Hi, we want to add a guide robot to our hire fleet: one that patrols airport terminals, answers passengers on a touch screen and by voice, and watches the hall with a moving camera head. We hire to regional airports for a few months at a time, so it gets trolleys against its base, children twisting the cameras, hands tugging at panels or leaning on the screen (call it 60 N), and a daily wipe with spray. Plan on 100 a year. Built cost should stay under €12,000, with no more than €60,000 for all tooling together.

It has to fit staff doors and our vans: at most 620 mm wide, 700 long and 1,750 high wherever the cameras point, and under 75 kg. It walks with people at 1 m/s, works an 8-hour shift and then goes to charge by itself. Floors are stone and carpet, with 1:12 ramps and door strips up to 8 mm. It must keep its grip where the floor dips. On level floor at full speed it must stop short of a stair. If power is cut it has to stand still on a ramp, and staff must still be able to push it away.

The head carries an ordinary zoom camera and a thermal one, both at least 1.3 m up and pointing the same way. They turn at 60°/s, round and round without ever having to unwind, and tilt at 30°/s from 45° down to straight up. A forced head must not break. Everything people touch on the screen should be below 1.4 m, so that someone in a wheelchair can use it. One technician should be able to swap a battery or computer at the airport.

---

### What the terminal asks of it

I size the drive at the 75 kg limit; my first estimate was 60 kg, but the parts add up to about 68 kg.

- Ramp 1:12: 75 × 9.81 × 0.083 = 61 N, or 5.2 N m at 85 mm wheel radius.
- Door strip: a 75 mm castor needs 0.79 of its load as push to climb 8 mm from rest.
- Stair: at 1 m/s, 0.15 s of delay costs 150 mm before braking starts.
- Hands: 60 N on panels and screen, and more on the head.

### Standing on a dipping floor

| Choice | Option | Result |
|---|---|---|
| Wheels | two driven, one rear castor | at the full 620 × 700, with the mass in the middle, the tipping line passes at most about 140 mm from the centre: rejected |
| | two driven amidships, four castors | castor contacts at least 148 mm from the centre however they swivel, in a base only 560 wide: chosen |
| Driven wheels | rigid | hang free when the castors bridge a dip: rejected |
| | sprung, ±12 mm | keep pressing down: chosen |
| Skin | injection moulded | one mould for a shell 952 mm high could take the whole tooling budget: rejected |
| | vacuum formed halves | simple moulds suit 100 a year: chosen |
| Head drive | belt or direct | needs a brake or holding current on each axis: rejected |
| | single-start worm | holds without power: chosen |
| Head cables | loop | must unwind: rejected |
| | slip ring | turns endlessly: chosen |

Each wheel carrier slides on two 12 mm hardened posts. Four springs of 3 N/mm, shortened by 16 mm, give 192 N. The carriers and motors add about 106 N. The driven wheels so bear about 298 N: 45% of the weight at 68 kg, 41% at 75 kg. Rubber rings end the travel, and two oil dampers calm the rocking of the tower.

### Pulling, braking and seeing the stair

Hub motors need no gearbox or chain. Each gives 5 N m rated and 12 peak, and 112 rpm on a 170 mm tyre is 1 m/s. The ramp takes 5.2 of the pair's 10 N m.

At 75 kg the front castors carry about 220 N, so an 8 mm strip takes 173 N. The tyres grip with 0.6 × 298 = 179 N, and the peak torque gives 282 N.

Each motor holds a 5 N m spring-applied brake. Together they hold 10 N m against the ramp's 5.2, and stop with 118 N. From 1 m/s at 75 kg that takes 0.32 m, plus the 0.15 m of delay. Two drop sensors therefore look at the floor 600 mm ahead of the front castors. They look out through 10 mm holes inside the lidar's recess. Down a 1:12 ramp only 118 − 61 = 57 N are left to brake with, and the stop from 1 m/s would grow to about 0.8 m. The map therefore holds the robot to 0.7 m/s there, which takes 0.32 + 0.11 = 0.43 m.

Lidar, depth cameras and ultrasonic pairs slow the robot to 0.03 m/s before contact. At 0.15 m/s braking alone would take 7 mm of the 13 mm safety edge, and 0.15 s of delay another 22; at 0.03 m/s, even down a 1:12 ramp, they take 0.6 + 4.5 = 5.1 mm. The price is 33 s for each metre at that pace. Behind the safety edges a 2.5 mm steel band is welded to the chassis, 1 mm inside the cover, so a trolley's knock up to 74 mm above the floor goes into steel; a higher one meets the plastic.

### A stiff tower inside a soft skin

The skin carries no structure. Four 20 × 20 × 1.5 mm steel uprights run from the deck to the head plate. A 100 N push at the shoulder puts 25 N on each. Over half of the longest bay, 248 mm, that makes 25 × 248 / 637 mm³ = 10 MPa, against a yield of 235.

The screen leans back 15°, with its centre at 1,163 mm. The cameras' axis lies at 1,447 mm.

### A head that may be twisted

A hollow steel spindle stands in the neck, and the housing turns on two 6006 bearings 24 mm apart. A 60 N pull at camera height gives 6.3 N m, or up to 290 N on one bearing, which is small for this size.

The same worm unit serves pan and tilt: 50 teeth, module 0.8, lead angle 3.6°. A tolerance ring under each wheel slips at 5 N m. In pan that is 44 N at a pod's centre, so a hand slips the wheel and spares the teeth; the head then finds its home switch again.

| Axis | Needed | Given |
|---|---|---|
| Pan, 60°/s | about 0.3 N m to accelerate in 0.2 s, perhaps 1 N m of seal drag | 2 N m, stepper at 500 rpm |
| Tilt, 30°/s | 0.16 N m if the 3.3 kg of pods are 5 mm out of balance, plus two small seals | 2 N m, stepper at 250 rpm |

### How 100 a year are made

| Pieces | Material | Process, and what it asks |
|---|---|---|
| Shells, base covers, shoulder cap | ABS, 3 mm | vacuum forming; shells and covers in front and rear halves, sides drawn in 3°, round edges |
| Seam blocks, sensor cradles, screen mounts | ABS | routed from plate; the same plastic as the skin, for solvent bonding |
| Sonar bezels, ring holder, contact block | PA12 | powder printing; follows the curved skin without tools |
| Light ring; side lights | acrylic; PC | turned; routed |
| Chassis, bands, castor bridges, frame | steel S235 | laser-cut plate and sawn tube, bending, welding; post seats milled after welding |
| Deck, trays, head plate | aluminium 5052 | laser, the trays also bent; the deck and trays take clinch fasteners |
| Wheel carriers, worm mounts | aluminium 6061 | milled; bush seats and axle groove in one set-up |
| Plinth, neck | aluminium A356 | sand cast, then machined |
| Head housing, pod bodies | aluminium 6063 | extruded; constant section, open ends |
| Spindle, clutch hubs; tilt shaft | steel C45; stainless 303 | turned |
| Worms | steel 16MnCr5 | turned, case-hardened, polished |

### Power, cables and bought units

A 25.6 V, 40 Ah pack gives 920 Wh down to a 10% reserve. Motors, castors, sensors, microphones, speakers, computers, cameras and converters are bought. Two 80 mm fans at half their rated flow keep the air about 5 K above the hall at 110 W.

An empty pack cannot open the wheel brakes, which take 2 × 0.35 A × 25.6 V = 18 W, or 3 Wh for ten minutes. A small reserve battery behind the power board therefore feeds the release button too. It holds 25.6 V × 0.6 Ah = 15 Wh, and the pack charges it through a diode, so it does not run down with the pack.

Most power runs up the right rear upright, most signals up the left. Wheel cables have a loop for the suspension. Two cables rise through the pan spindle to the slip ring; the camera cables leave through the hollow tilt shaft.

### Building it and opening it again

The welded chassis takes castors, wheel units and deck, then battery, frame and head plate. The head is built on a bench and bolted on from below. Trays follow, then front skins, rear skins and door.

For service the rear shell comes off with M4 screws and frees both trays. The battery slides out backwards once the rear base cover is off. Clips hold the suspension springs down, so the deck lifts off unloaded.

### Check against the brief

- **Width, length:** met, 560 and 606 mm over the safety edges.
- **Height:** met, 1,506 mm level and under 1,560 as the pods swing up.
- **Mass:** the parts add up to about 68 kg; to be weighed.
- **Speed:** 1 m/s met on the level with 0.5 m clear all round; missed closer to people, where it creeps, and down ramps, at 0.7 m/s. The scanner named below and drop sensors that look beyond 0.8 m must mend this.
- **Shift:** not shown; 920 / 110 = 8.4 h leaves 5% on an estimated load and a new pack. Measure the load, and enlarge the pack if it falls short.
- **Charging by itself:** rear contacts and a beacon receiver; docking to be tested.
- **Ramp, driving and holding:** met, 5.2 of 10 N m.
- **8 mm strips:** 173 of 179 N at 75 kg, before rolling drag; thin, to be tested. If the tyres slip, the omni wheels named below must be larger than the castors.
- **Grip in dips:** met within 12 mm of travel, of which the foot of a 1:12 ramp takes about 8; at full drop the driven wheels still bear 4 × 12 + 106 = 154 N, and grip with 92 N against the ramp's 61.
- **Stair:** 0.47 m against 0.6 m on the level, 0.43 m down a ramp at 0.7 m/s; to be tested.
- **Pushing it away:** met while the release button is held; with an empty pack the full reserve battery keeps the brakes open for 15 / 18 h, about 50 minutes.
- **Cameras:** met; the lowest lens stands near 1,380 mm at 45° down. Pan is endless, and range and speeds are as asked.
- **Forced head:** slips at 5 N m; to be tested. At the ends of the tilt the 3 mm stop pin takes the force instead, and its strength has still to be worked out.
- **Trolleys:** not shown; above the band 3 mm ABS takes the knock. To be tested, with a higher band if the cover cracks.
- **Voice:** microphones and speakers are fitted; hearing and being heard in a noisy hall are to be tested.
- **Screen:** met, the glass ends at 1,238 mm.
- **60 N hands:** a seam block's bond sees 0.12 MPa; peel to be tested. A 60 N lean on the screen, 70 N m against 667 × 0.176 = 117 before the robot rocks back, should not topple it, but it can lift the front castors; the rocking has to be worked out.
- **Spray and wipe:** the head has gaskets and lip seals; the tower has open vents, so no jets. To be tested.
- **Service by one technician:** access is there; the pack weighs 10 kg. To be tried.
- **Cost and tooling:** not costed; parts and moulds must be priced before release. Forming, hub motors and tool-free small parts serve them.

Weak spots, and what must change or be tested before release; the model that follows has none of these changes yet:

- A steady push at the shoulder of about 13% of the weight, some 85 N, topples it with the castors trailing; at camera height about 75 N does. With the castors swung inward it takes at most 667 × 0.148 / 1.28 = 77 N, or 68 N at the cameras. The usual rule for floor-standing equipment is 20%: missed. Even a 620 mm base would stay below that on castors. The far castors lift earlier, at about (667 − 298) × 0.172 / 1.28 = 50 N sideways, and the robot then rocks on its sprung wheels. For 20% at the cameras, fixed omni wheels must replace the castors in a base near 620 × 700, with contacts at least 0.2 × 1,377 = 275 mm from the centre of mass, and the tower must come down by about 70 mm, which the lenses can spare. Only 310 − 275 = 35 mm a side then remain for half a wheel, cover and safety edge, and 0.09 m² more of both 5 mm plates, steel and aluminium, adds about 5 kg to the 68, so layout, mass, dips and strips have to be worked out again, and a pull at camera height must confirm the 20%.
- The 13 mm safety edge does not protect at 1 m/s. There a safety-rated laser scanner must cut the drive before anyone is touched; it needs a taller recess and a share of the €12,000.
- At the 0.03 m/s creep the reaction time, and the travel the edge has left once it switches, need a test.

design.py (build123d, millimetres) builds the pieces and their assembly, and ends with product, the parts list, where each made piece names the folder of its shop programs. Its other words: bodies: what moves as one, the first standing still; joins: how the copies of a body hold; joints: a tree, each at 0 in the pose drawn; stops: copies that meet at the end of a range; couples: gears, screws, belts and cables; rolls: how it runs on the floor; springs: their two ends; cables: drawn only; order: each copy with the way it comes from, and how far; show: about six seconds of the product at work; along: threaded on before the wire is fixed; yearly: how many are made in a year; spec: the ratings, loads, sizes and flows of such a product; drives: what moves each axis; tools: tool points with their payload. Part 1 of 5:

FILE: design.py
"""Airport patrol guide robot: a two-wheel base, a tower with a touch screen, and a twin-pod pan-tilt camera head."""

import math
from functools import cache

from build123d import *


# Skin: white ABS, vacuum formed in front and rear halves
WALL, SEAM, BOND = 3, 1, 0.1
SIDE_DRAFT, CORNER_R, FORM_LIP, RIM_R = 3, 115, 6, 5
BASE_W, BASE_SIDE_R, BASE_FRONT_R = 534, 5000, 2000
BASE_L, TORSO_L = 580, 340
BASE_NOSE = -BASE_L / 2
TORSO_W, TORSO_SIDE_R, TORSO_FRONT_R = 370, 400, 330
TORSO, BASE = 0, 1
COVER_Z, HEM_Z, CAP_Z, SHOULDER_Z, EDGE_R = 32, 317, 1270, 1280, 8
FLARE_Z, FLARE_STEP = 345, 30
FLARE = (1, 0.94, 0.83, 0.71, 0.59, 0.48, 0.37, 0.28, 0.2, 0.13, 0.075, 0.035, 0.01, 0)  # share of the way from the torso's plan to the base's
WAIST_Z = FLARE_Z + FLARE_STEP * (len(FLARE) - 1)
GROOVE_Z, GROOVE_W, GROOVE_DEEP = (745, 774, 803), 8, 1.5
HOOD_Y, HOOD_Z, HOOD_LEAN, HOOD_UNDER, CHEEK_ANGLE = -173, 1060, 15, 50, 81  # its cheeks leave the torso's sides on a tangent
HOOD_CORNER_R, HOOD_LIP_R, HOOD_COVE_R = 14, 18, 65
SCREEN_Z, SCREEN, SCREEN_R, SCREEN_LIT = 1163, (240, 155), 3, (217, 136)
SCREEN_CUT = (SCREEN[0] + 1, SCREEN[1] + 1, SCREEN_R + 0.5)  # the glass stands flush in this window
SCREEN_BODY, SCREEN_FOAM, VESA = (254, 170, 30), 2.7, 75  # open-frame case round a 229.5 x 149 LCD module; VESA 75, M4
SCREEN_POSTS, SCREEN_BRACKET, SCREEN_BRACKET_T, SCREEN_PORTS = (268, 64), (282, 104, 14), 2, (160, 56, 56)  # ports: spacing, width, height
SCREEN_MOUNT = (84, SCREEN_BODY[2] - WALL, 12)
WEBCAM_AT, MIC_DROP, MIC_PITCH, PRESENCE_Z, PRESENCE_PITCH = (-10, 97), 97, 34, 1027, 45
MIC_PORT_D, MIC_DUCT = 3, (1.5, 6)
RING_Z, RING_D, DISC_D, RING_PROUD, RING_L, RING_FLANGE, RING_PCD = 877, 122, 100, 3, 21, (150, 5), 138
SCOOP_FLOOR, SCOOP_MOUTH, SCOOP_R, LENS_PITCH = (52, -11), (62, -42), 5, 28
BELLY_AT, BELLY_LOOK, CHIN_AT, CHIN_LOOK = (-163, 694), -30, (BASE_NOSE + 7, 200), 20
CHIN_FLOOR, CHIN_MOUTH = (52, -30), (100, -42)
BAFFLE, BAFFLE_Y, BAFFLE_HOLES = (218, 100, 2), -196, (204, 60)  # the speakers sound down through the chassis
SLAT_PITCH, SLAT_GAP = 8, 4.5  # before fans and speakers
SPEAKER_X, SPEAKER_CUT, SPEAKER_BOX, SPEAKER_HOLES = 50, 60, (70, 70, 48), (53, 82)
SLOT_Z = (230, 270)  # the lidar's recess
SLOT_DEEP, SLOT_DRAFT = 55, 3  # its round bottom follows the base's front
SLOT_STEP, SLOT_RISE = 1.25, (0, 0, 0, 1, 5, 14, 29)  # its floor rises toward the ends, by so much at each step of this angle
FLUTE_Z, FLUTE_R, FLUTE_DEEP, FLUTE_SPAN = 142, 10, 7, (10, 80)
SONAR_Z, SONAR_PITCH, SONAR_D, SONAR_COLLAR, SONAR_ANGLE, SONAR_BACK, SONAR_EARS = 292, 26, 16, 19.5, 38, 17, 54
SIDE_LIGHT_Z, SIDE_LIGHT_R, SIDE_LIGHT_X, SIDE_FACE_IN, TAPE_T = (941, 1160), (16, 30), 199, 6, 0.5
SIDE_SLIT = (1129, 24, 40, 2.5)  # the lit arc in a side light's face: height of its centre, radius, half angle, width
SIDE_SCREW_Y, SIDE_SCREW_Z, SIDE_LEAD_Y, SIDE_LEAD_D = -9, (948, 1166), -8, 10  # the lead's hole passes its two-way plug
SIDE_BOARD_Z, SIDE_BOARD_X = sum(SIDE_SCREW_Z) / 2, SIDE_LIGHT_X - 9
SIDE_PLATE, SIDE_EDGE_R, SIDE_RELIEF_X = 20, 4, TORSO_W / 2 + 0.3  # the rear shell slides in under the relief
SIDE_PILOT, SIDE_SCREW_HOLE = (1.75, 6), (2.3, 9)
SIDE_POCKETS = (((24, 174, 4.5), SIDE_BOARD_X), ((20, 150, 4.5), SIDE_LIGHT_X - WALL))  # the board's seat and the lamps' room: outline, floor
BUMPER_Z, BUMPER_T = (30, 62), 13
PANEL_W, PANEL_Y, PANEL_Z = 240, 174, (828, 1250)  # flat of the back
DOOR, DOOR_CUT, DOOR_Z, DOOR_SCREWS = (212, 306), (168, 270), 995, (190, 250)
STOP_AT, SWITCH_AT, RELEASE_AT, PANEL_HOLE = (0, 1200), (-75, 1200), (75, 1200), 22.3
SWITCH_PLATE = (200, 56, 2)
FAN, FAN_T, FAN_PITCH, FAN_APART = 80, 25, 71.5, 130
DOCK_Z, DOCK, CONTACT, CONTACT_APART, CONTACT_SCREWS, DOCK_BACK = 125, (90, 70), (70, 14, 6), 34, 50, 6.5
CONTACT_SEAT, DOCK_NOSE = BUMPER_T - CONTACT[2], BUMPER_T - 0.5  # the contacts stand out as far as the safety edge, so the dock's sprung pins meet them first
CONTACT_SLEEVE, DOCK_EYES = (8, 11, 1.5), (16, 8)  # sleeve: body, flange, its thickness; infrared eyes: spacing, hole
BLOCK_Y, BLOCK_H, BLOCK_IN, BLOCK_SCREW_IN, SEAM_SCREW_Y = (-25, 28), 20, 31, 22, 15
BLOCK_HEEL, BLOCK_TOE, INSERT_HOLE = 20, 9, (5, 11)
TORSO_BLOCK_Z = (880, 1225)
LAP, LAP_Z, LAP_BOSS, LAP_STATION = (42, 3), (400, 720), (11, 11), 9  # strip behind the skirt's seam; its screw lies at this station of the flare
BOSS_D, BOSS_H = 20, 10  # its height takes in the bond line
CRADLE_T, CRADLE_BAR, CRADLE_EAR, CRADLE_PLAY, CRADLE_PILOT = 8, 3, 5, 0.3, 2.3
# Sensors: width, height and depth of the case, spacing of its two screws
DEPTH_CAMERA, WEBCAM, MIC_ARRAY, PRESENCE = (78, 22, 22, 92), (26, 16, 16, 44), (118, 14, 12, 132), (110, 22, 14, 124)
SONAR, DROP_SENSOR, DOCK_RECEIVER, SENSOR_R = (44, 20, 10, SONAR_EARS), (26, 20, 14, 36), (30, 16, 12, 42), 3

# Base
CHASSIS_Z, CHASSIS_T, DECK_Z, DECK_T = 71, 5, 226, 5
FLOOR, DECK = CHASSIS_Z + CHASSIS_T, DECK_Z + DECK_T
CHASSIS_WINDOWS = ((-168, 186, 160), (85, 140, 236))  # y, width, length: cooling air comes in here
BAND_IN, BAND_T, BAND_Z, BAND_GAP, BAND_NOTCH = WALL + 1, 2.5, (COVER_Z, FLOOR - 2), 0.4, 10  # the steel band behind the safety edges
TRACK, WHEEL_D, TYRE_W, AXLE_D, AXLE_FLATS, AXLE_END = 400, 170, 50, 16, 14, 134
CARRIER_X, CARRIER, CLAMP_SCREWS, CLAMP, CLAMP_GAP = 152, (32, 132, 72), (16, 30), (50, 12), 0.5
POST_Y, POST_D, POST_SEAT, TRAVEL, STOP_RING_T = 48, 12, 2, 12, 5
BUSH, POST_CLIP = (21, 30), (10, 20, 1.2)  # LM12UU linear ball bush; DIN 6799 clip: groove, outside, thickness
CARRIER_Z, POST_Z, CLIP_Z = FLOOR + STOP_RING_T + TRAVEL, FLOOR - POST_SEAT, DECK_Z - 4
GUIDE_D, GUIDE_FLANGE, SPRING_SEAT = 22, (28, 3), (28.5, 2)
SPRING_Z = CARRIER_Z + CARRIER[2] - SPRING_SEAT[1]
GUIDE_Z, SPRING_L = SPRING_Z + TRAVEL + STOP_RING_T, CLIP_Z - GUIDE_FLANGE[1] - SPRING_Z
SPRING_WIRE, SPRING_D, SPRING_COILS, SPRING_FREE = 2.5, 28, 8, 72  # 3 N/mm, 48 N each as fitted: the driven wheels bear 45% of the weight, the castors the rest
DAMPER, DAMPER_ROD, DAMPER_END, DAMPER_STUD, DAMPER_SEAT = (15, 64), 6, (10, 9), (5, 6), (18, 28)  # it has stroke to spare at both stop rings
DAMPER_Z = CARRIER_Z + CARRIER[2] - DAMPER_SEAT[1]
CASTOR_GRID, CASTOR_D, CASTOR_H, CASTOR_TRAIL, CASTOR_HOLES = (344, 400), 75, 100, 24, 48
CASTOR_WAY, BRIDGE, BRIDGE_T = 92, (104, 62), 5  # each castor hangs from a bridge, through a hole in the chassis
BATTERY, BATTERY_Y, RAIL_Y, BATTERY_SCREWS, BATTERY_SCREW_Z = (180, 280, 140), 85, 10, (82, 108), 36  # it lies well back, against braking; its screws are reached from behind the wheels
SPACER_D = 20
SPACER_AT = [(s * x, y) for s in (1, -1) for x, y in ((205, -135), (205, 135), (60, BATTERY_Y - (BATTERY[1] + SPACER_D) / 2))]  # the inner pair stops the pack at its screw holes
RAIL, RAIL_T, RAIL_HOLE_X, RAIL_HOLES, RAIL_NOTCH = (22, 256, 48), 2, 14, (-105, -55, 55, 105), (10, 64)
MOTOR_WAY = (96, 64)  # opening in the chassis for axle clamp and cables
DROP_AT, DROP_EARS, DROP_HOLE, EDGE_WAYS = ((130, 262), (-130, 262)), DROP_SENSOR[3], 14, ((0, BASE_NOSE + 24), (103, 242))  # the rear drop sensors look straight down
AHEAD_STEP, AHEAD_DIP, AHEAD_SPLAY, AHEAD_HOLE = 3, 25, 12, 10  # the front ones look out of the lidar's recess at the floor 600 before the castors
AHEAD_BACK, AHEAD_BRACKET, AHEAD_T = 11, (46, 26, 11), 2  # behind the skin; their bracket's width, foot, and height over the lens
LIDAR_Y, LIDAR_D, LIDAR_H, LIDAR_PCD = BASE_NOSE + 51, 76, 34, 56
LIDAR_WINDOW, LIDAR_BRACKET, LIDAR_TAIL = (80, 39, 5.5), (68, 62, 3), (48, 52)  # bracket: width, tail, thickness; its screws: spacing, distance behind the lidar
DECK_FRONT = BASE_NOSE + SLOT_DEEP + 7
BRACKET, BRACKET_T, BRACKET_HOLE_Z, BRACKET_HOLE_Y = (24, 44, 114), 4, (60, 102), (22, 36)
SMALL_WAY, LARGE_WAY, EDGE_WAY_D = 20, 40, 16
DECK_WAYS = ((112, 88, SMALL_WAY), (-112, 88, SMALL_WAY), (0, 250, LARGE_WAY), (0, -105, LARGE_WAY))  # cable ways: x, y, diameter
DRIVER_AT, POWER_AT, CONVERTER_AT = (-112, 162), (112, 163), ((195, -45), (-195, -45))
RESERVE_AT = (112, 249)  # behind the power board
STANDOFF_L, STANDOFF_D, PCB_T, EAR_T = 12, 4.2, 1.6, 2
CLINCH = {3: (4.2, 6.3, 1.5), 4: (5.4, 7.9, 2), 6: (8.7, 11, 4)}  # self-clinching nuts: hole, body, height

# Frame: 20 mm square tube
TUBE, TUBE_WALL, FRAME_X, FRAME_Y = 20, 1.5, 100, (-80, 42)
FOOT_BAR, FOOT_BAR_X, FOOT_HOLE_X, FOOT_HOLE_Y = (45, 182, 6), 107, 120, (-81, -30, 30, 81)
FRAME_MID = sum(FRAME_Y) / 2
HEAD_PLATE, CAP_BOSSES = (230, 200, 5), (120, 170)
HEAD_PLATE_Z = SHOULDER_Z - WALL - BOSS_H - HEAD_PLATE[2]
TOP_BAR, TOP_HOLES = (30, 156, 6), 70
UPRIGHT_Z = (DECK + FOOT_BAR[2], HEAD_PLATE_Z - TOP_BAR[2])
RUNG_Z, TAB = (335, 760, 1185), (80, 24, 4)
RIVET_HOLE, RIVET_HEAD = 6, (9, 1)  # M4 blind rivet nuts
TIE_Z, TIE_PILOT, LOOM_D = (375, 665, 850, 1100), 3.3, 42
TRAY, TRAY_T, TRAY_LIP, TRAY_Z, TRAY_SCREWS = (220, 300), 2, 14, (520, 1000), 260
# Boxed electronics: width, height, depth, hole spacing across and up
DRIVER, CONVERTER, RESERVE = (150, 84, 31, 130, 96), (58, 74, 24, 40, 86), (70, 56, 34, 82, 36)
NAVIGATOR, AMPLIFIER = (150, 110, 45, 162, 80), (50, 70, 22, 30, 82)
SCREEN_PC, RECORDER, ROUTER = (140, 80, 28, 152, 60), (140, 76, 35, 152, 56), (100, 66, 25, 112, 46)
LOWER_UNITS = ((NAVIGATOR, (0, -70)), (AMPLIFIER, (-60, 65)))
UPPER_UNITS = ((SCREEN_PC, (0, -92)), (RECORDER, (0, 3)), (ROUTER, (0, 95)))
CONTROL_AT = (38, 67)
# Boards: width, height, hole spacing across and up
POWER_BOARD, CONTROL_BOARD, HEAD_BOARD, SIDE_BOARD = (166, 110, 130, 100), (130, 110, 121, 101), (56, 116, 47, 107), (22, 170, 0, 160)
RING_BOARD_BORE, RING_PLUG = 40, (0, -26)
POWER_PLUGS = {
    **{"battery": (-72, 26), "main switch": (-32, 26), "motors": (70, 26), "charge": (-66, -22), "release": (-74, 0), "stop": (76, -20), "reserve": (0, 26)},
    **{name: (x, -45) for name, x in (("left brake", -50), ("right brake", -41), ("5 V", -7), ("12 V", 7), ("link", 46))},
}
CONTROL_PLUGS = {
    **{name: (x, -48) for name, x in (("supply", -50), ("navigator", -39), ("power", -21), ("drive bus", 1), ("front sonars", 17), ("rear sonars", 32), ("dock", 47))},
    **{name: (x, -38) for name, x in (("gauge", -20), ("drop 1", -8), ("drop 2", 4), ("drop 3", 16), ("drop 4", 28), ("front edge", 40), ("rear edge", 50))},
    **{name: (-50 + 10 * k, 48) for k, name in enumerate(("amplifier", "recorder", "router", "screen", "fan 1", "fan 2", "right light", "left light", "ring light"))},
    **{"head": (45, 48), "presence": (59, 22), "stop": (59, 6), "host": (59, -12)},
}
HEAD_PLUGS = {
    **{name: (-22, y) for name, y in (("video", -26), ("supply", -8), ("zoom camera", 12), ("thermal camera", 28))},
    **{name: (21, y) for name, y in (("pan motor", -40), ("pan home", -22), ("tilt home", 22), ("tilt motor", 40))},
}

# Head
PLINTH, PLINTH_R = 185, 20
PLINTH_WAY, PLINTH_LEG, PLINTH_BORE, FOOT_PCD, CAST_DRAFT, CAST_R = 134, 18, 70, 110, 2, 4
NECK_Z, NECK_H, NECK_FOOT, NECK_D, NECK_FLOOR = 1302, 55, (170, 8), (146, 126), 8
HOUSING_W, HOUSING_H, HOUSING_Z, HOUSING_R = 124, 148, 1358, 6
HOUSING_Y, HOUSING_WALLS, COVER_T, COVER_INSET = (-60, 90), (6, 8, 4), 3, 5  # walls: sides, floor, roof
RECESS, RECESS_Z = (64, 8, 1), 1423  # the shallow slot across the head's front: length, height, depth
TILT_Z, POD_X, POD, POD_R, WINDOW_D = 1447, 113, (78, 110), 12, 58
POD_L, POD_WALLS, POD_FACE_T, POD_INSET, GASKET_T, GASKET_GAP = 178, (6, 2.5), 6, 8, 1, 0.85
GLASS, PHOTOCELL_AT, PHOTOCELL_D = (66, 3), (-26, -38), 8
SLED_Z, SLED_T, CAMERA_Y, CAMERA_L, CAMERA_SCREWS = -30, 2, -47, 78, (36, 46)
SLED_GROOVE, SLED_TONGUE, SLED_SCREWS = (3, 2.5), (36, 49), ((9, -42), (-9, -42))
PAN_BEARING, TILT_BEARING, WORM_BEARING = (30, 55, 13), (20, 42, 12), (6, 15, 5)  # 6006, 6004 and 696
PAN_SEAL, TILT_SEAL = (90, 110, 12), (20, 35, 7)  # DIN 3760
PAN_BEARING_Z, HUB_Z, HUB_FLANGE_Z, HUB_D, HUB_SPIGOT, HUB_PCD = (1324, 1348), 1319, 1343, 66, 62, 78  # the hub runs 2 over the spindle's flange
SPINDLE_FLANGE, SPINDLE_PCD, SPINDLE_PILOT, SPINDLE_BORE, SLEEVE_D = (62, 7), 48, 30, 12, 36
CARTRIDGE_D, CARTRIDGE_T, CARTRIDGE_SPIGOT, CARTRIDGE_L, CARTRIDGE_PCD, TILT_PIN_R = 76, 4, 52, 20.5, 66, 29
CARTRIDGE_SEAT = (CARTRIDGE_D + 1, 0.5)  # a spot face in each cheek, so that the pods' flanges run clear of the cartridges: diameter, depth
FLANGE_D, FLANGE_T, FLANGE_HUB, FLANGE_L, FLANGE_PCD, FLANGE_NOTCH = 64, 7.5, 32, 16, 40, (26, 74)
FLANGE_LIP, SHAFT_DIMPLE = (14, 2), (4.1, 2)  # the lip seats on the shaft's end, and a set screw stands in the dimple: diameter, depth
SHAFT_D, SHAFT_BODY, SHAFT_BORE, SHAFT_WINDOW = 20, 25, 10, (-22, 34, 10)
KEY, KEY_H, KEY_SEAT, KEY_HUB = (14, 6), 4, 2.5, 1.6  # DIN 6885-3 A 6 x 4 x 14, the low form for hollow shafts
TILT_SPRING = (35, 41.6, 0.5, 2)  # wave spring: bore, outside, sheet, working height
SLIP_RING, SLIP_ROTOR, SLIP_SCREWS, SLIP_Z = (12.4, 18), (6, 8), 21, 1420  # capsule and rotor's stub: diameter, length; its flange lies at this height
SLIP_WELL, SLIP_BUSH_T = (14, 14), 5  # the spindle's counterbore
SLIP_BRACKET, SLIP_T, SLIP_FOOT = (26, -40, -57, 16), 2.5, (14, -51)  # width, and y of leg, toe and tip; its screws: spacing, y
TILT_RANGE = (-45, 90)
HOUSING_FLOOR, HOUSING_SIDE = HOUSING_Z + HOUSING_WALLS[1], HOUSING_W / 2 - HOUSING_WALLS[0]
SHAFT_END = POD_X - POD[0] / 2 - FLANGE_T + FLANGE_L

# Worm unit, the same for pan and tilt: z is the wheel's axis, from the wall that carries the unit
MODULE, TEETH, WORM_D, BACKLASH, PRESSURE = 0.8, 50, 12.8, 0.08, 20
LEAD = math.pi * MODULE
HELIX = math.degrees(math.atan(MODULE / WORM_D))
WHEEL_PITCH_D = MODULE * TEETH / math.cos(math.radians(HELIX))
WORM_X, WORM_Z, WORM_L, WORM_SEATS, WORM_TAIL = (WHEEL_PITCH_D + WORM_D) / 2, 22, 22, 14, 30
WHEEL_Z, WHEEL_FACE, WHEEL_BORE, HOME_Z = (11, 42), 8, 32, 38.5
CLUTCH_D, CLUTCH_NOSE, CLUTCH_COLLAR, CLUTCH_LAND = 30, 25, (36, 3), 1  # the hub's body, its end at the bearing, the wheel's shoulder and pilot
CLUTCH_RING, WHEEL_CLIP = (6.5, 0.3, 24), (28.6, 1.5, 3.5)  # tolerance ring: width, strip, waves; DIN 471 30 x 1.5: groove, thickness, back
MOUNT_X, MOUNT_Z, MOUNT_FOOT, MOUNT_SCREWS, MOUNT_POCKET = (17, 47.5), (11.5, 32), (27, 36, -44), 78, (35, 14)
MOTOR_Y, MOTOR_PLATE_T, NEMA, NEMA_HOLES, NEMA_PILOT = 46, 4, 42.3, 31, 22  # NEMA 17
WORM_CAP_SCREWS, HOME_X, HOME_SCREWS, COUPLING = ((41.5, 18.5), (41.5, 27.5)), 42, 19, (14, 17, 22.5)
WORM_CAP_T, WORM_SHIM = 6, (10, 16, 0.5)  # DIN 988 shims are chosen in steps of 0.1 to take up the end play
MOUNT_HOLE, MOUNT_SINK = 5, (9, 2.5)  # the mount floats 0.5 on its screws: it is slid to the wheel, to set the backlash, and then clamped
MOUNT_FRONT = -WORM_SEATS - WORM_BEARING[2] - WORM_SHIM[2]

PITCH = {2.5: 0.45, 3: 0.5, 4: 0.7, 5: 0.8, 6: 1, 8: 1.25}
CLEAR = {3: 3.4, 4: 4.5, 5: 5.5, 6: 6.6, 8: 9}
LOW, HIGH = (Align.CENTER, Align.CENTER, Align.MIN), (Align.CENTER, Align.CENTER, Align.MAX)
UP, DOWN, RIGHT, LEFT, FRONT, BACK = (0, 0, 1), (0, 0, -1), (1, 0, 0), (-1, 0, 0), (0, -1, 0), (0, 1, 0)
SIDES, HALF_TURN, QUARTER, FLIP = (1, -1), Rot(0, 0, 180), Rot(0, 0, 90), Rot(180, 0, 0)


def sin(angle):
    return math.sin(math.radians(angle))


def cos(angle):
    return math.cos(math.radians(angle))


def tan(angle):
    return math.tan(math.radians(angle))


def facing(origin, z, x=None):
    """A place whose z axis points the given way."""
    return Plane(origin, x_dir=x, z_dir=z).location


def grid(across, along, at=(0, 0)):
    return [(at[0] + i * across / 2, at[1] + k * along / 2) for i in (SIDES if across else (0,)) for k in (SIDES if along else (0,))]


def circle_of(pcd, count, start=45):
    return [(pcd / 2 * cos(start + 360 * k / count), pcd / 2 * sin(start + 360 * k / count)) for k in range(count)]


def on(place, points, z=0, down=False):
    """Places at points of a face, looking out of it or, with down, the other way."""
    return [place * Location((x, y, z), (180 * down, 0, 0)) for x, y in points]


def holes(points, d):
    """Round holes in a sketch."""
    with Locations(*points):
        Circle(d / 2, mode=Mode.SUBTRACT)


def slats(points, d):
    """Slots in a sketch, which fill a circle about each point."""
    rows = int(d / 2 / SLAT_PITCH)
    for k in range(-rows, rows + 1):
        with Locations(*[(x, y + k * SLAT_PITCH) for x, y in points]):
            SlotOverall(2 * round(math.sqrt((d / 2) ** 2 - (k * SLAT_PITCH) ** 2)), SLAT_GAP, mode=Mode.SUBTRACT)


def sink(places, d, depth):
    """Round holes that go down from the places."""
    with Locations(*places):
        Cylinder(d / 2, depth, align=HIGH, mode=Mode.SUBTRACT)


def pierce(places, d, reach=8):
    """Round holes through a wall that the places lie on."""
    with Locations(*places):
        Cylinder(d / 2, 2 * reach, mode=Mode.SUBTRACT)


def tap(places, d, depth):
    """Blind tapped holes, drilled three pitches deeper."""
    sink(places, d, depth)
    sink(places, d - PITCH[d], depth + 3 * PITCH[d])


def countersink(places, d, depth):
    """Holes for ISO 10642 screws."""
    sink(places, CLEAR[d], depth)
    with Locations(*places):
        Cone(d / 2, 1.12 * d, 0.62 * d, align=HIGH, mode=Mode.SUBTRACT)


def broken(steps, inside=False, edge=0.5):
    """The (diameter, z) outline of a turned face, from low z to high, with its outside corners chamfered."""
    way = -1 if inside else 1
    line = [(steps[0][0] - way * 9, steps[0][1]), *steps, (steps[-1][0] - way * 9, steps[-1][1])]
    out = []
    for a, b, c in zip(line, line[1:], line[2:]):
        u, v = Vector((b[0] - a[0]) / 2, b[1] - a[1]), Vector((c[0] - b[0]) / 2, c[1] - b[1])
        if way * u.normalized().cross(v.normalized()).Z > 0.9 and min(u.length, v.length) > 1.5 * edge:
            u, v = u.normalized() * edge, v.normalized() * edge
            out += [(b[0] - 2 * u.X, b[1] - u.Y), (b[0] + 2 * v.X, b[1] + v.Y)]
        else:
            out.append(b)
    return out


def stepped(start, *lands):
    """An outline of (diameter, z at its end) lands."""
    starts = [start, *(z for _, z in lands)]
    return [p for (d, z), z0 in zip(lands, starts) for p in ((d, z0), (d, z))]


def turned(outside, inside=()):
    """The half section between two (diameter, z) outlines, to revolve about z."""
    inside = inside or [(0, outside[0][1]), (0, outside[-1][1])]
    with BuildSketch(Plane.XZ) as section:
        with BuildLine():
            Polyline(*[(d / 2, z) for d, z in (*outside, *inside[::-1])], close=True)
        make_face()
    return section.sketch


def groove(root, z, width):
    """A groove round a shaft, from z up."""
    revolve(turned(stepped(z, (root + 4, z + width)), stepped(z, (root, z + width))), Axis.Z, mode=Mode.SUBTRACT)


def folded(plane, corners, t):
    """The section of a sheet that is bent, at a radius of one thickness, along this middle line."""
    with BuildSketch(plane) as section:
        with BuildLine():
            FilletPolyline(*corners, radius=1.5 * t)
        trace(line_width=t)
    return section.sketch


# ---------------------------------------------------------------- Skin


def quarter(side, side_r, front, front_r, corner_r):
    """Side, corner and front arc of a section's front right quarter, each as (centre, radius, angle of its last normal from the front)."""
    span, p, q = front - side, side_r - corner_r, front_r - corner_r
    along = (p * p - q * q + span.length**2) / (2 * span.length)
    corner = side + span.normalized() * along + span.normalized().cross(Vector(UP)) * math.sqrt(p * p - along * along)
    angle = lambda v: math.degrees(math.atan2(v.X, -v.Y))
    return (side, side_r, angle(corner - side)), (corner, corner_r, angle(corner - front)), (front, front_r, 0)


def plan(share):
    """The arcs of the skin's section, this share of the way from the torso's to the base's."""
    half_w, half_l = (TORSO_W + share * (BASE_W - TORSO_W)) / 2, (TORSO_L + share * (BASE_L - TORSO_L)) / 2
    side_r = 1 / ((1 - share) / TORSO_SIDE_R + share / BASE_SIDE_R)
    front_r = 1 / ((1 - share) / TORSO_FRONT_R + share / BASE_FRONT_R)
    return quarter(Vector(half_w - side_r * cos(SIDE_DRAFT), side_r * sin(SIDE_DRAFT)), side_r, Vector(0, front_r - half_l), front_r, CORNER_R)


def on_plan(share, angle):
    """The point of the plan whose normal is so far from the front, and that normal."""
    centre, radius, _ = next(arc for arc in plan(share) if abs(angle) >= arc[2])
    normal = Vector(sin(angle), -cos(angle))
    return Vector(math.copysign(1, angle) * centre.X, centre.Y) + normal * radius, normal


def side_angle(share, y):
    centre, radius, _ = plan(share)[0]
    return math.degrees(math.acos((centre.Y - y) / radius))


def on_skin(share, angle, z):
    """A place on an upright part of the skin: z out of it, y up."""
    point, normal = on_plan(share, angle)
    return facing(point + Vector(0, 0, z), normal, Vector(UP).cross(normal))


def stations(share):
    a, b, c = side_angle(share, FORM_LIP), plan(share)[0][2], plan(share)[1][2]
    return [on_plan(share, angle) for angle in (a, (a + b) / 2, b, (b + c) / 2, c, 0)]


@cache
def half_plan(share, inset, z=0, slope=0):
    """The front half of the skin's section, a lip past the seam. slope: change of share per mm of height."""
    lower = stations(share - 0.01)
    right = [p - n * inset * math.hypot(1, (p - q).dot(n) * 100 * slope) for (p, n), (q, _) in zip(stations(share), lower)]
    points = [(p.X, p.Y) for p in right] + [(-p.X, p.Y) for p in right[-2::-1]]
    with BuildSketch(Plane.XY.offset(z)) as section:
        with BuildLine():
            for k in range(0, 10, 2):
                ThreePointArc(*points[k : k + 3])
            Line(points[-1], points[0])
        make_face()
    return section.sketch


@cache
def whole_plan(share, inset):
    with BuildSketch() as section:
        add(half_plan(share, inset))
        split(bisect_by=Plane.XZ, keep=Keep.TOP)
        mirror(about=Plane.XZ)
    return section.sketch


@cache
def column(share, inset, z0, z1):
    """An upright length of the front half."""
    with BuildPart() as part:
        extrude(half_plan(share, inset, z0), z1 - z0, dir=UP)
    return part.part


@cache
def tower(inset):
    """Hem, flared skirt and grooved torso of one half; it runs past the trim lines."""
    padded = (FLARE[1], *FLARE, FLARE[-2])
    skirt = [half_plan(share, inset, FLARE_Z + k * FLARE_STEP, (padded[k + 2] - padded[k]) / (2 * FLARE_STEP)) for k, share in enumerate(FLARE)]
    shift = inset * tan(math.degrees(math.atan(2 * GROOVE_DEEP / GROOVE_W)) / 2)
    rows = [(WAIST_Z, 0)]
    for z in GROOVE_Z:
        rows += [(z - GROOVE_W / 2 - shift, 0), (z, GROOVE_DEEP + 2 * shift * GROOVE_DEEP / GROOVE_W), (z + GROOVE_W / 2 + shift, 0)]
    with BuildPart() as part:
        add(column(BASE, inset, HEM_Z - 40, FLARE_Z))
        loft(skirt)
        loft([half_plan(TORSO, inset + deep, z) for z, deep in (*rows, (CAP_Z + 40, 0))], ruled=True)
    return part.part


def hood_y(z):
    return HOOD_Y - (SHOULDER_Z - z) * tan(HOOD_LEAN)


HOOD_LIP = Vector(0, hood_y(HOOD_Z) + HOOD_LIP_R * cos(HOOD_LEAN), HOOD_Z - HOOD_LIP_R * sin(HOOD_LEAN))  # centres of the lip's round and of the cove under it
COVE_Y = -TORSO_L / 2 - HOOD_COVE_R
HOOD_COVE = Vector(0, COVE_Y, HOOD_LIP.Z - (HOOD_LIP_R + HOOD_COVE_R + (COVE_Y - HOOD_LIP.Y) * cos(HOOD_UNDER)) / sin(HOOD_UNDER))


def hood_plan(inset, z, nose, corner_r, bow=0):
    """The front half of the section through the hood. bow: 0 where cheeks and front are flat, 1 where they curve as the torso does."""
    normal = lambda angle: Vector(sin(angle), -cos(angle))
    lip = side_angle(TORSO, FORM_LIP)
    right = [on_plan(TORSO, a)[0] - normal(a) * inset for a in (lip, (lip + CHEEK_ANGLE) / 2, CHEEK_ANGLE)]
    if bow:
        cheek_r, front_r = TORSO_SIDE_R / bow - inset, TORSO_FRONT_R / bow - inset
        (cheek, _, a), (corner, _, b), _ = quarter(right[-1] - normal(CHEEK_ANGLE) * cheek_r, cheek_r, Vector(0, nose + front_r), front_r, corner_r)
        right.append(cheek + normal((CHEEK_ANGLE + a) / 2) * cheek_r)
    else:
        a, b, y = CHEEK_ANGLE, 0, nose + corner_r
        corner = Vector(right[-1].X - corner_r / sin(a) + (y - right[-1].Y) / tan(a), y)
        right.append((right[-1] + corner + normal(a) * corner_r) / 2)
    right += [corner + normal(angle) * corner_r for angle in (a, (a + b) / 2, b)]
    points = [*[(p.X, p.Y) for p in right], (0, nose), *[(-p.X, p.Y) for p in right[::-1]]]
    with BuildSketch(Plane.XY.offset(z)) as section:
        with BuildLine():
            for k in range(0, 14, 2):
                if bow or k % 4 == 0:
                    ThreePointArc(*points[k : k + 3])
                else:
                    Line(points[k], points[k + 2])
            Line(points[-1], points[0])
        make_face()
    return section.sketch


@cache
def hood_face(inset, z0, z1):
    """The hood between two heights where its face leans back."""
    with BuildPart() as part:
        extrude(hood_plan(inset, z0, BASE_NOSE, HOOD_CORNER_R), z1 - z0, dir=UP)
        split(bisect_by=Plane(SCREEN_FACE).offset(-inset), keep=Keep.BOTTOM)
        fillet([e for e in part.faces().sort_by(Axis.Y)[0].edges() if abs(e.center().X) > 1], HOOD_CORNER_R - inset)
    return part.part


def blend_plan(inset, centre, r, dip, bow=0):
    """A section under the face, where the lip (r over 0) or the cove looks down by dip. Its corners widen as it draws back into the torso."""
    out = Vector(0, -cos(dip), -sin(dip))
    crest, at = HOOD_LIP.Y - HOOD_LIP_R, centre + out * (r - inset)
    back = ((centre + out * r).Y - crest) / (-TORSO_L / 2 - crest)
    return hood_plan(inset, at.Z, at.Y, HOOD_CORNER_R + back * (CORNER_R - HOOD_CORNER_R) - inset / cos(dip), bow)


@cache
def hood(inset):
    """The torso's top, which swells into the screen's hood: a cove, a short slope for the presence sensor, a round lip and the leaning face."""
    cove = [blend_plan(inset, HOOD_COVE, -HOOD_COVE_R, HOOD_UNDER * k / 6, (1 + cos(30 * k)) / 2) for k in range(7)]
    lip = [blend_plan(inset, HOOD_LIP, HOOD_LIP_R, HOOD_UNDER - (HOOD_UNDER + HOOD_LEAN) * k / 4) for k in range(4)]
    face = hood_face(inset, HOOD_Z - inset * sin(HOOD_LEAN), CAP_Z + 40)
    with BuildPart() as part:
        loft(cove)
        loft([cove[-1], lip[0]], ruled=True)
        loft([*lip, face.faces().sort_by(Axis.Z)[0]])
        add(face)
    return part.part


@cache
def scoop(inset, floor, mouth):
    """The recess of a depth camera: its floor lies on z = 0 and the camera looks along z."""
    with BuildPart() as part:
        for z, (half, low) in ((SCOOP_R, floor), (SCOOP_R + 60, mouth)):
            with BuildSketch(Plane.XY.offset(z)):
                with Locations((0, low)):
                    Rectangle(2 * half, 40 - low, align=(Align.CENTER, Align.MIN))
        loft(ruled=True)
        offset(amount=SCOOP_R + inset, kind=Kind.ARC)
    return part.part


@cache
def flute(inset):
    """The round groove that runs about the right corner of the base."""
    centre, r = plan(BASE)[1][0], FLUTE_R + inset
    reach = CORNER_R + FLUTE_R - FLUTE_DEEP
    ends = [facing(centre + Vector(reach * sin(a), -reach * cos(a), FLUTE_Z), (s * cos(a), s * sin(a), 0), UP) for a, s in zip(FLUTE_SPAN, (-1, 1))]
    with BuildPart() as part:
        with BuildSketch(Plane(ends[0])):
            Circle(r)
        revolve(axis=Axis(centre, UP), revolution_arc=FLUTE_SPAN[1] - FLUTE_SPAN[0])
        with Locations(*ends):
            Sphere(r, arc_size1=0, align=LOW)
    return part.part


def slot_station(k):
    """So many steps from the middle of the lidar's recess: centre and radius of its round bottom, and the way out."""
    half, out = (SLOT_Z[1] - SLOT_Z[0] - SLOT_RISE[abs(k)]) / 2, Vector(sin(k * SLOT_STEP), -cos(k * SLOT_STEP))
    return plan(BASE)[2][0] + out * (BASE_FRONT_R - SLOT_DEEP + half) + Vector(0, 0, SLOT_Z[1] - half), half, out


def drop_port(s):
    """Where a front drop sensor looks through the bottom of the recess."""
    centre, half, _ = slot_station(s * AHEAD_STEP)
    look = Vector(s * sin(AHEAD_SPLAY) * cos(AHEAD_DIP), -cos(AHEAD_SPLAY) * cos(AHEAD_DIP), -sin(AHEAD_DIP))
    return facing(centre - look * half, look, Vector(UP).cross(look))


@cache
def lidar_recess(inset):
    """The groove across the base's front, which narrows and runs out at both corners."""
    with BuildPart() as part:
        for k in range(1 - len(SLOT_RISE), len(SLOT_RISE)):
            centre, half, out = slot_station(k)
            r = half + inset
            root = [(-r * sin(SLOT_DRAFT), s * r * cos(SLOT_DRAFT)) for s in SIDES]
            mouth = [(SLOT_DEEP, s * (r / cos(SLOT_DRAFT) + SLOT_DEEP * tan(SLOT_DRAFT))) for s in SIDES]
            with BuildSketch(Plane(centre, out, out.cross(Vector(UP)))):
                with BuildLine():
                    ThreePointArc(root[0], (-r, 0), root[1])
                    Polyline(root[1], mouth[1], mouth[0], root[0])
                make_face()
        loft()
    return part.part


@cache
def back_panel(inset):
    """The flat that carries door, stop button and main switch, as the rear half lies in its mould."""
    with BuildPart() as part:
        for deep in (0, 60):
            with BuildSketch(Plane.XZ.offset(PANEL_Y - EDGE_R - deep)):
                with Locations((0, sum(PANEL_Z) / 2)):
                    Rectangle(PANEL_W - 2 * EDGE_R + deep / 3, PANEL_Z[1] - PANEL_Z[0] - 2 * EDGE_R + deep / 6)
        loft(ruled=True)
        offset(amount=EDGE_R - inset, kind=Kind.ARC)
    return part.part


SCREEN_FACE = facing((0, hood_y(SCREEN_Z), SCREEN_Z), (0, -cos(HOOD_LEAN), sin(HOOD_LEAN)), RIGHT)
PRESENCE_Y = HOOD_LIP.Y - HOOD_LIP_R / cos(HOOD_UNDER) + (HOOD_LIP.Z - PRESENCE_Z) * tan(HOOD_UNDER)
HOOD_UNDERSIDE = facing((0, PRESENCE_Y, PRESENCE_Z), (0, -cos(HOOD_UNDER), -sin(HOOD_UNDER)), RIGHT)
BELLY = facing((0, *BELLY_AT), (0, -cos(BELLY_LOOK), sin(BELLY_LOOK)), RIGHT)
CHIN = facing((0, *CHIN_AT), (0, -cos(CHIN_LOOK), sin(CHIN_LOOK)), RIGHT)
SLOT_MOUTH, DROP_PORTS = on_skin(BASE, 0, sum(SLOT_Z) / 2), [drop_port(s) for s in SIDES]
RING = on_skin(TORSO, 0, RING_Z)
PANEL = facing((0, -PANEL_Y, 0), FRONT, RIGHT)
DOCK_FACE = on_skin(BASE, 0, DOCK_Z)
SONARS = [on_skin(BASE, angle, SONAR_Z) for angle in (0, SONAR_ANGLE, -SONAR_ANGLE)]
LENSES = [(k * LENS_PITCH, 0) for k in (-1, 0, 1)]
MIC_PORTS = [((k - 1.5) * MIC_PITCH, -MIC_DROP) for k in range(4)]
BASE_BLOCK_Z = (FLOOR + BRACKET_HOLE_Z[0], DECK + BRACKET_HOLE_Z[0])
HEM_BLOCK_Z = DECK + BRACKET_HOLE_Z[1]


def on_sides(share, y, heights):
    return [on_skin(share, s * side_angle(share, y), z) for s in SIDES for z in heights]


def on_skirt(k, y, s):
    """A place on the side of the flared skirt, at one of its stations: z out of it."""
    below, here, above = (on_plan(share, s * side_angle(share, y)) for share in FLARE[k - 1 : k + 2])
    slope = (below[0] - above[0]).dot(here[1]) / (2 * FLARE_STEP)
    return facing(here[0] + Vector(0, 0, FLARE_Z + k * FLARE_STEP), here[1] + Vector(0, 0, slope))


LAP_SCREWS = [on_skirt(LAP_STATION, -SEAM_SCREW_Y, s) for s in SIDES]
SIDE_LIGHT_SCREWS = on_sides(TORSO, SIDE_SCREW_Y, SIDE_SCREW_Z)
SHELL_SEAM_SCREWS = on_sides(TORSO, -SEAM_SCREW_Y, TORSO_BLOCK_Z) + on_sides(BASE, -SEAM_SCREW_Y, [HEM_BLOCK_Z]) + LAP_SCREWS
COVER_SEAM_SCREWS = on_sides(BASE, -SEAM_SCREW_Y, BASE_BLOCK_Z)
SONAR_HOLES = [at for sonar in SONARS for at in on(sonar, grid(SONAR_PITCH, 0))]
# Drilled holes of the formed pieces, as (places, diameter)
FRONT_SHELL_HOLES = [
    (on(SCREEN_FACE, [WEBCAM_AT]), 8),
    (on(SCREEN_FACE, MIC_PORTS), MIC_PORT_D),
    (on(HOOD_UNDERSIDE, grid(2 * PRESENCE_PITCH, 0)), 15),
    (on(HOOD_UNDERSIDE, [(0, 0)]), 8),
    (on(BELLY, LENSES), 14),
    (SIDE_LIGHT_SCREWS, CLEAR[3]),
    (on_sides(TORSO, SIDE_LEAD_Y, [SIDE_BOARD_Z]), SIDE_LEAD_D),
]
REAR_SHELL_HOLES = [(SHELL_SEAM_SCREWS, 5), (on(PANEL, grid(*DOOR_SCREWS, (0, DOOR_Z))), 5), (on(PANEL, [STOP_AT, SWITCH_AT, RELEASE_AT]), PANEL_HOLE)]
BUMPER_LEAD = on_skin(BASE, 0, sum(BUMPER_Z) / 2)
FRONT_COVER_HOLES = [(SONAR_HOLES, SONAR_COLLAR), (on(CHIN, LENSES), 14), (DROP_PORTS, AHEAD_HOLE), ([BUMPER_LEAD], 6)]
REAR_COVER_HOLES = [(SONAR_HOLES, SONAR_COLLAR), (COVER_SEAM_SCREWS, 5), ([BUMPER_LEAD], 6)]


@cache
def front_body(inset):
    with BuildPart() as part:
        add(tower(inset))
        split(bisect_by=Plane.XY.offset(HOOD_COVE.Z), keep=Keep.BOTTOM)
        add(hood(inset))
        with Locations(BELLY):
            add(scoop(inset, SCOOP_FLOOR, SCOOP_MOUTH), mode=Mode.SUBTRACT)
        fillet(part.edges(Select.NEW), RIM_R - inset)
    return part.part


@cache
def rear_body(inset):
    with BuildPart() as part:
        add(tower(inset))
        add(back_panel(inset))
        fillet(part.edges(Select.NEW), RIM_R + inset)
    return part.part


@cache
def cover_body(inset, front):
    with BuildPart() as part:
        add(column(BASE, inset, COVER_Z - 40, HEM_Z + 40))
        add([flute(inset), flute(inset).mirror(Plane.YZ)], mode=Mode.SUBTRACT)
        fillet(part.edges(Select.NEW), RIM_R - inset)
        if front:
            with Locations(CHIN):
                add(scoop(inset, CHIN_FLOOR, CHIN_MOUTH), mode=Mode.SUBTRACT)
            fillet(part.edges(Select.NEW), EDGE_R - inset)
            add(lidar_recess(inset), mode=Mode.SUBTRACT)
            fillet(part.edges(Select.NEW), RIM_R - inset)
    return part.part


def trim(z0, z1):
    """Keeps what lies in front of the seam, between two heights."""
    with Locations((0, -SEAM / 2, z0)):
        Box(BASE_W + 10, BASE_L, z1 - z0, align=(Align.CENTER, Align.MAX, Align.MIN), mode=Mode.INTERSECT)


@cache
def make_front_shell():
    with BuildPart() as part:
        add(front_body(0))
        trim(HEM_Z + SEAM, CAP_Z)
        add(front_body(WALL), mode=Mode.SUBTRACT)
        with BuildSketch(Plane(SCREEN_FACE)):
            RectangleRounded(*SCREEN_CUT)
        extrude(amount=2 * WALL, both=True, mode=Mode.SUBTRACT)
        pierce([RING], RING_D + 0.6, 15)
        for places, d in FRONT_SHELL_HOLES:
            pierce(places, d, WALL + 1)
    return part.part


@cache
def make_rear_shell():
    with BuildPart() as part:
        add(rear_body(0))
        trim(HEM_Z + SEAM, CAP_Z)
        add(rear_body(WALL), mode=Mode.SUBTRACT)
        with BuildSketch(Plane(PANEL)):
            with Locations((0, DOOR_Z)):
                RectangleRounded(*DOOR_CUT, 10)
        extrude(amount=2 * WALL, both=True, mode=Mode.SUBTRACT)
        for places, d in REAR_SHELL_HOLES:
            pierce(places, d, WALL + 1)
    return part.part


@cache
def make_front_base_cover():
    with BuildPart() as part:
        add(cover_body(0, True))
        trim(COVER_Z, HEM_Z - SEAM)
        add(cover_body(WALL, True), mode=Mode.SUBTRACT)
        with BuildSketch(Plane(SLOT_MOUTH)):
            RectangleRounded(*LIDAR_WINDOW)
        extrude(amount=-SLOT_DEEP - 2 * WALL, mode=Mode.SUBTRACT)
        for places, d in FRONT_COVER_HOLES:
            pierce(places, d, WALL + 3)
    return part.part


@cache
def make_rear_base_cover():
    with BuildPart() as part:
        add(cover_body(0, False))
        trim(COVER_Z, HEM_Z - SEAM)
        add(cover_body(WALL, False), mode=Mode.SUBTRACT)
        with BuildSketch(Plane(DOCK_FACE)):
            RectangleRounded(DOCK[0] + 1, DOCK[1] + 1, 8.5)
        extrude(amount=2 * WALL, both=True, mode=Mode.SUBTRACT)
        for places, d in REAR_COVER_HOLES:
            pierce(places, d, WALL + 3)
    return part.part


@cache
def cap_body(inset):
    heights = (CAP_Z - 10, SHOULDER_Z - inset)
    with BuildPart() as part:
        add(column(TORSO, inset, *heights))
        split(bisect_by=Plane.XZ, keep=Keep.TOP)
        mirror(about=Plane.XZ, mode=Mode.REPLACE)
        add(hood_face(inset, *heights).split(Plane.XZ))
        fillet([e for e in part.edges().filter_by(Axis.Z) if abs(e.center().Y) < 1], CORNER_R - inset)
        fillet(part.edges().group_by(Axis.Z)[-1], EDGE_R - inset)
    return part.part


@cache
def make_shoulder_cap():
    with BuildPart() as part:
        add(cap_body(0))
        split(bisect_by=Plane.XY.offset(CAP_Z + SEAM), keep=Keep.TOP)
        add(cap_body(WALL), mode=Mode.SUBTRACT)
        pierce([Pos(0, 0, SHOULDER_Z)], PLINTH_WAY)
    return part.part


@cache
def make_service_door():
    with BuildPart() as part:
        with BuildSketch():
            RectangleRounded(*DOOR, 10)
            with Locations(*grid(*DOOR_SCREWS), *[p for at in grid(0, FAN_APART) for p in grid(FAN_PITCH, FAN_PITCH, at)]):
                Circle(CLEAR[4] / 2, mode=Mode.SUBTRACT)
            slats(grid(0, FAN_APART), FAN - 4)
        extrude(amount=WALL)
    return part.part


@cache
def make_switch_plate():  # bonded behind the shell, it takes a blow on the stop button
    with BuildPart() as part:
        with BuildSketch():
            RectangleRounded(*SWITCH_PLATE[:2], 10)
            with Locations(*[(x, 0) for x, _ in (STOP_AT, SWITCH_AT, RELEASE_AT)]):
                Circle(PANEL_HOLE / 2 + 0.2, mode=Mode.SUBTRACT)
        extrude(amount=SWITCH_PLATE[2])
    return part.part


def seam_block(share, width):
    """Solvent-bonded into a front half, it laps behind the rear half; one insert takes the frame's screw, the other the rear half's."""
    x, (y0, y1) = width / 2, BLOCK_Y
    with BuildPart() as part:
        with BuildSketch():
            Polygon((x, y0), (x, y1), (x - BLOCK_IN, y1), (x - BLOCK_IN, y1 - BLOCK_HEEL), (x - BLOCK_TOE, y0), align=None)
            add(whole_plan(share, WALL + BOND), mode=Mode.INTERSECT)
        extrude(amount=BLOCK_H / 2, both=True)
        pierce(block_inserts(share, width), *INSERT_HOLE)
    return part.part


def block_inserts(share, width):
    side = HALF_TURN * on_skin(share, -side_angle(share, -SEAM_SCREW_Y), 0) * Pos(0, 0, -WALL - 0.2)
    return [facing((width / 2 - BLOCK_SCREW_IN, BLOCK_Y[1], 0), BACK), side]


@cache
def make_torso_block():
    return seam_block(TORSO, TORSO_W)


@cache
def make_base_block():
    return seam_block(BASE, BASE_W)


LAP_INSERTS = [HALF_TURN * at * Pos(0, 0, -WALL - 0.2) for at in LAP_SCREWS[::-1]]


@cache
def make_seam_strip():  # bonded into the front shell, it laps behind the rear one; with its two bosses it serves either side
    with BuildPart() as slab:
        with Locations((TORSO_W / 2 - 20, 0, LAP_Z[0])):
            Box(BASE_W / 2, LAP[0] / 2, LAP_Z[1] - LAP_Z[0], align=(Align.MIN, Align.MAX, Align.MIN))
        add(tower(WALL + BOND), mode=Mode.INTERSECT)
    with BuildPart() as hollow:
        add(Pos(-LAP[1], 0, 0) * slab.part)
        pierce([LAP_SCREWS[0]], LAP_BOSS[0], WALL + LAP_BOSS[1])
    with BuildPart() as part:
        add(slab.part)
        add(hollow.part, mode=Mode.SUBTRACT)
        pierce([LAP_SCREWS[0]], 5, WALL + LAP_BOSS[1] + 1)
        mirror(about=Plane.XZ)
    return part.part


@cache
def make_shell_boss():
    with BuildPart() as part:
        Cylinder(BOSS_D / 2, BOSS_H - BOND, align=LOW)
        pierce([Pos()], INSERT_HOLE[0], BOSS_H)
    return part.part


CRADLE_BACK = -WALL - CRADLE_T


def cradle(size):
    """Solvent-bonded behind the skin, it places a sensor's case and takes both its screws."""
    width, height, _, ears = size
    with BuildPart() as part:
        with BuildSketch():
            with Locations((0, CRADLE_EAR)):
                RectangleRounded(ears + 2 * CRADLE_EAR, CRADLE_EAR + height / 2 + CRADLE_PLAY + CRADLE_BAR, SENSOR_R, align=(Align.CENTER, Align.MAX))
            RectangleRounded(width + 2 * CRADLE_PLAY, height + 2 * CRADLE_PLAY, SENSOR_R + CRADLE_PLAY, mode=Mode.SUBTRACT)
            holes(grid(ears, 0), CRADLE_PILOT)
        extrude(amount=CRADLE_T)
    return part.part


@cache
def make_depth_camera_cradle():
    return cradle(DEPTH_CAMERA)


@cache
def make_presence_sensor_cradle():
    return cradle(PRESENCE)


@cache
def make_webcam_cradle():
    return cradle(WEBCAM)

@cache
def make_microphone_cradle():
    return cradle(MIC_ARRAY)


def sonar_bezel(angle):
    """Two collars that stand flush in the cover, on a pad that is bonded behind it."""
    home = on_skin(BASE, angle, 0).inverse()
    with BuildPart() as pad:
        with Locations((0, 0, -SONAR_BACK)):
            Box(SONAR_EARS + 10, SONAR_COLLAR + 4, SONAR_BACK, align=LOW)
        fillet(pad.edges().filter_by(Axis.Z), 4)
        add(home * column(BASE, WALL + BOND, -20, 20), mode=Mode.INTERSECT)
    with BuildPart() as part:
        with Locations(*on(Pos(), grid(SONAR_PITCH, 0), -SONAR_BACK)):
            Cylinder(SONAR_COLLAR / 2 - 0.3, SONAR_BACK + 2, align=LOW)
        add(home * column(BASE, 0, -20, 20), mode=Mode.INTERSECT)
        add(pad.part)
        pierce(on(Pos(), grid(SONAR_PITCH, 0)), SONAR_D + 0.6, SONAR_BACK + 1)
        sink(on(Pos(), grid(SONAR_EARS, 0), -SONAR_BACK, True), 2.3, 8)
    return part.part


@cache
def make_middle_sonar_bezel():
    return sonar_bezel(0)


@cache
def make_corner_sonar_bezel():
    return sonar_bezel(SONAR_ANGLE)


RING_BACK = RING_PROUD - RING_L
RING_SCREWS = circle_of(RING_PCD, 3, 90)
RING_OUT = broken(stepped(RING_BACK - RING_FLANGE[1], (RING_FLANGE[0], RING_BACK), (RING_D, RING_PROUD)), edge=1)
RING_IN = stepped(RING_BACK - RING_FLANGE[1], (RING_D, RING_BACK - 3), (DISC_D - 6, RING_PROUD - WALL), (DISC_D, RING_PROUD))


@cache
def make_light_ring():
    with BuildPart() as part:
        revolve(turned(RING_OUT, RING_IN), Axis.Z)
        sink(on(Pos(), RING_SCREWS, RING_BACK), CLEAR[3], RING_FLANGE[1])
    return part.part


@cache
def make_ring_disc():
    with BuildPart() as part:
        Cylinder(DISC_D / 2 - 0.2, WALL, align=LOW)
    return part.part


@cache
def make_ring_holder():
    with BuildPart() as part:
        with BuildSketch(Plane.XY.offset(RING_BACK)):
            Circle(RING_D / 2 + 6)
            with Locations(*RING_SCREWS):
                Circle(6)
            Circle(RING_D / 2 + 0.3, mode=Mode.SUBTRACT)
        extrude(amount=-RING_BACK)
        add(on_skin(TORSO, 0, 0).inverse() * column(TORSO, WALL + BOND, -RING_D, RING_D), mode=Mode.INTERSECT)
        sink(on(Pos(), RING_SCREWS, RING_BACK, True), 2.3, 7.5)
    return part.part


def teardrop(inset):
    (z0, z1), (r0, r1) = SIDE_LIGHT_Z, (r - inset for r in SIDE_LIGHT_R)
    lean = math.degrees(math.asin((r1 - r0) / (z1 - z0)))
    low, high = [[(s * r * cos(lean), z - r * sin(lean)) for s in SIDES] for z, r in ((z0, r0), (z1, r1))]
    with BuildSketch() as outline:
        with BuildLine():
            Line(low[0], high[0])
            ThreePointArc(high[0], (0, z1 + r1), high[1])
            Line(high[1], low[1])
            ThreePointArc(low[1], (0, z0 - r0), low[0])
        make_face()
    return outline.sketch


SIDE_PILOTS = on(Plane.YZ.location, grid(*SIDE_BOARD[2:], (0, SIDE_BOARD_Z)), SIDE_BOARD_X, True)


@cache
def make_right_side_light():  # opal blue polycarbonate, which carries the lamps' light to its rim
    with BuildPart() as part:
        extrude(Plane.YZ.offset(SIDE_LIGHT_X) * teardrop(0), SIDE_PLATE, dir=LEFT)
        fillet(part.edges().group_by(Axis.X)[-1], SIDE_EDGE_R)
        add(column(TORSO, -BOND / 2, WAIST_Z, CAP_Z), mode=Mode.SUBTRACT)
        with Locations((0, -SEAM, 0)):
            Box(SIDE_RELIEF_X, TORSO_L, CAP_Z, align=Align.MIN, mode=Mode.SUBTRACT)
        for outline, floor in SIDE_POCKETS:
            with BuildSketch(Plane.YZ):
                with Locations((0, SIDE_BOARD_Z)):
                    RectangleRounded(*outline)
            extrude(amount=floor, mode=Mode.SUBTRACT)
        sink(SIDE_PILOTS, *SIDE_PILOT)
        pierce(SIDE_LIGHT_SCREWS[:2], *SIDE_SCREW_HOLE)
    return part.part


@cache
def make_left_side_light():
    with BuildPart() as part:
        mirror(make_right_side_light(), Plane.YZ)
    return part.part


def side_face(margin, thickness):
    """The teardrop on a side light, with the arc that the light shines through."""
    z, r, half, width = SIDE_SLIT
    with BuildPart() as part:
        extrude(teardrop(SIDE_FACE_IN + margin), thickness, dir=UP)
        with BuildSketch():
            with BuildLine(mode=Mode.PRIVATE):
                arc = CenterArc((0, z), r, -90 - half, 2 * half)
            SlotArc(arc, width + margin)
        extrude(amount=thickness, both=True, mode=Mode.SUBTRACT)
    return part.part


@cache
def make_side_light_face():
    return side_face(0, 2)


@cache
def make_side_light_tape():  # double-sided foam
    return side_face(0.5, TAPE_T)


@cache
def make_contact_block():
    with BuildPart() as part:
        with BuildSketch(Plane.XY.offset(-DOCK_BACK)):
            RectangleRounded(DOCK[0] + 16, DOCK[1] + 16, 12)
        extrude(amount=DOCK_BACK)
        add(on_skin(BASE, 0, 0).inverse() * column(BASE, WALL + BOND, -DOCK[1], DOCK[1]), mode=Mode.INTERSECT)
        with BuildSketch(Plane.XY.offset(-DOCK_BACK)):
            RectangleRounded(*DOCK, 8)
        extrude(amount=DOCK_BACK + DOCK_NOSE)
        fillet(part.edges().group_by(Axis.Z)[-1], 3)
        with BuildSketch(Plane.XY.offset(CONTACT_SEAT)):
            with Locations(*grid(0, CONTACT_APART)):
                RectangleRounded(CONTACT[0] + 0.6, CONTACT[1] + 0.6, 2.3)
        extrude(amount=CONTACT[2], mode=Mode.SUBTRACT)
        pierce(on(Pos(), grid(CONTACT_SCREWS, CONTACT_APART)), CONTACT_SLEEVE[0] + 0.5, BUMPER_T)
        pierce(on(Pos(), grid(DOCK_EYES[0], 0)), DOCK_EYES[1], BUMPER_T)
        sink(on(Pos(), grid(DOCK_RECEIVER[3], 0), -DOCK_BACK, True), 2.3, 9)
    return part.part


CONTACT_SLEEVE_OUT = broken(stepped(-DOCK_BACK - CONTACT_SLEEVE[2], (CONTACT_SLEEVE[1], -DOCK_BACK), (CONTACT_SLEEVE[0], CONTACT_SEAT)), edge=0.2)


@cache
def make_contact_sleeve():  # the screw clamps lug, sleeve and contact metal to metal; the block only lies between flange and contact
    with BuildPart() as part:
        revolve(turned(CONTACT_SLEEVE_OUT), Axis.Z)
        pierce([Pos()], CLEAR[4], 2 * DOCK_BACK)
    return part.part


@cache
def make_charging_contact():
    with BuildPart() as part:
        with BuildSketch():
            RectangleRounded(*CONTACT[:2], 2)
            with Locations(*grid(CONTACT_SCREWS, 0)):
                Circle(2, mode=Mode.SUBTRACT)
        extrude(amount=CONTACT[2])
    return part.part


SCREEN_SEAT, SCREEN_BACK = -WALL - SCREEN_FOAM, -SCREEN_BODY[2]
SCREEN_INSERTS = on(facing((0, SCREEN_MOUNT[1], 0), BACK, RIGHT), grid(SCREEN_POSTS[1], 0))


@cache
def make_screen_gasket():  # foam between the shell and the monitor's frame, squeezed from 4 to 2.7
    with BuildPart() as part:
        with BuildSketch():
            RectangleRounded(*SCREEN_BODY[:2], SCREEN_R)
            RectangleRounded(*SCREEN_CUT, mode=Mode.SUBTRACT)
        extrude(amount=4)
    return part.part


@cache
def make_screen_mount():  # a rail that is solvent-bonded on edge behind the shell, beside the monitor
    length, height, t = SCREEN_MOUNT
    with BuildPart() as part:
        with BuildSketch():
            Rectangle(length, height, align=(Align.CENTER, Align.MIN))
            with Locations((0, height)):
                RectangleRounded(2 * SCREEN_POSTS[1] - length, height, t / 2, mode=Mode.SUBTRACT)
        extrude(amount=t / 2, both=True)
        sink(SCREEN_INSERTS, *INSERT_HOLE)
    return part.part
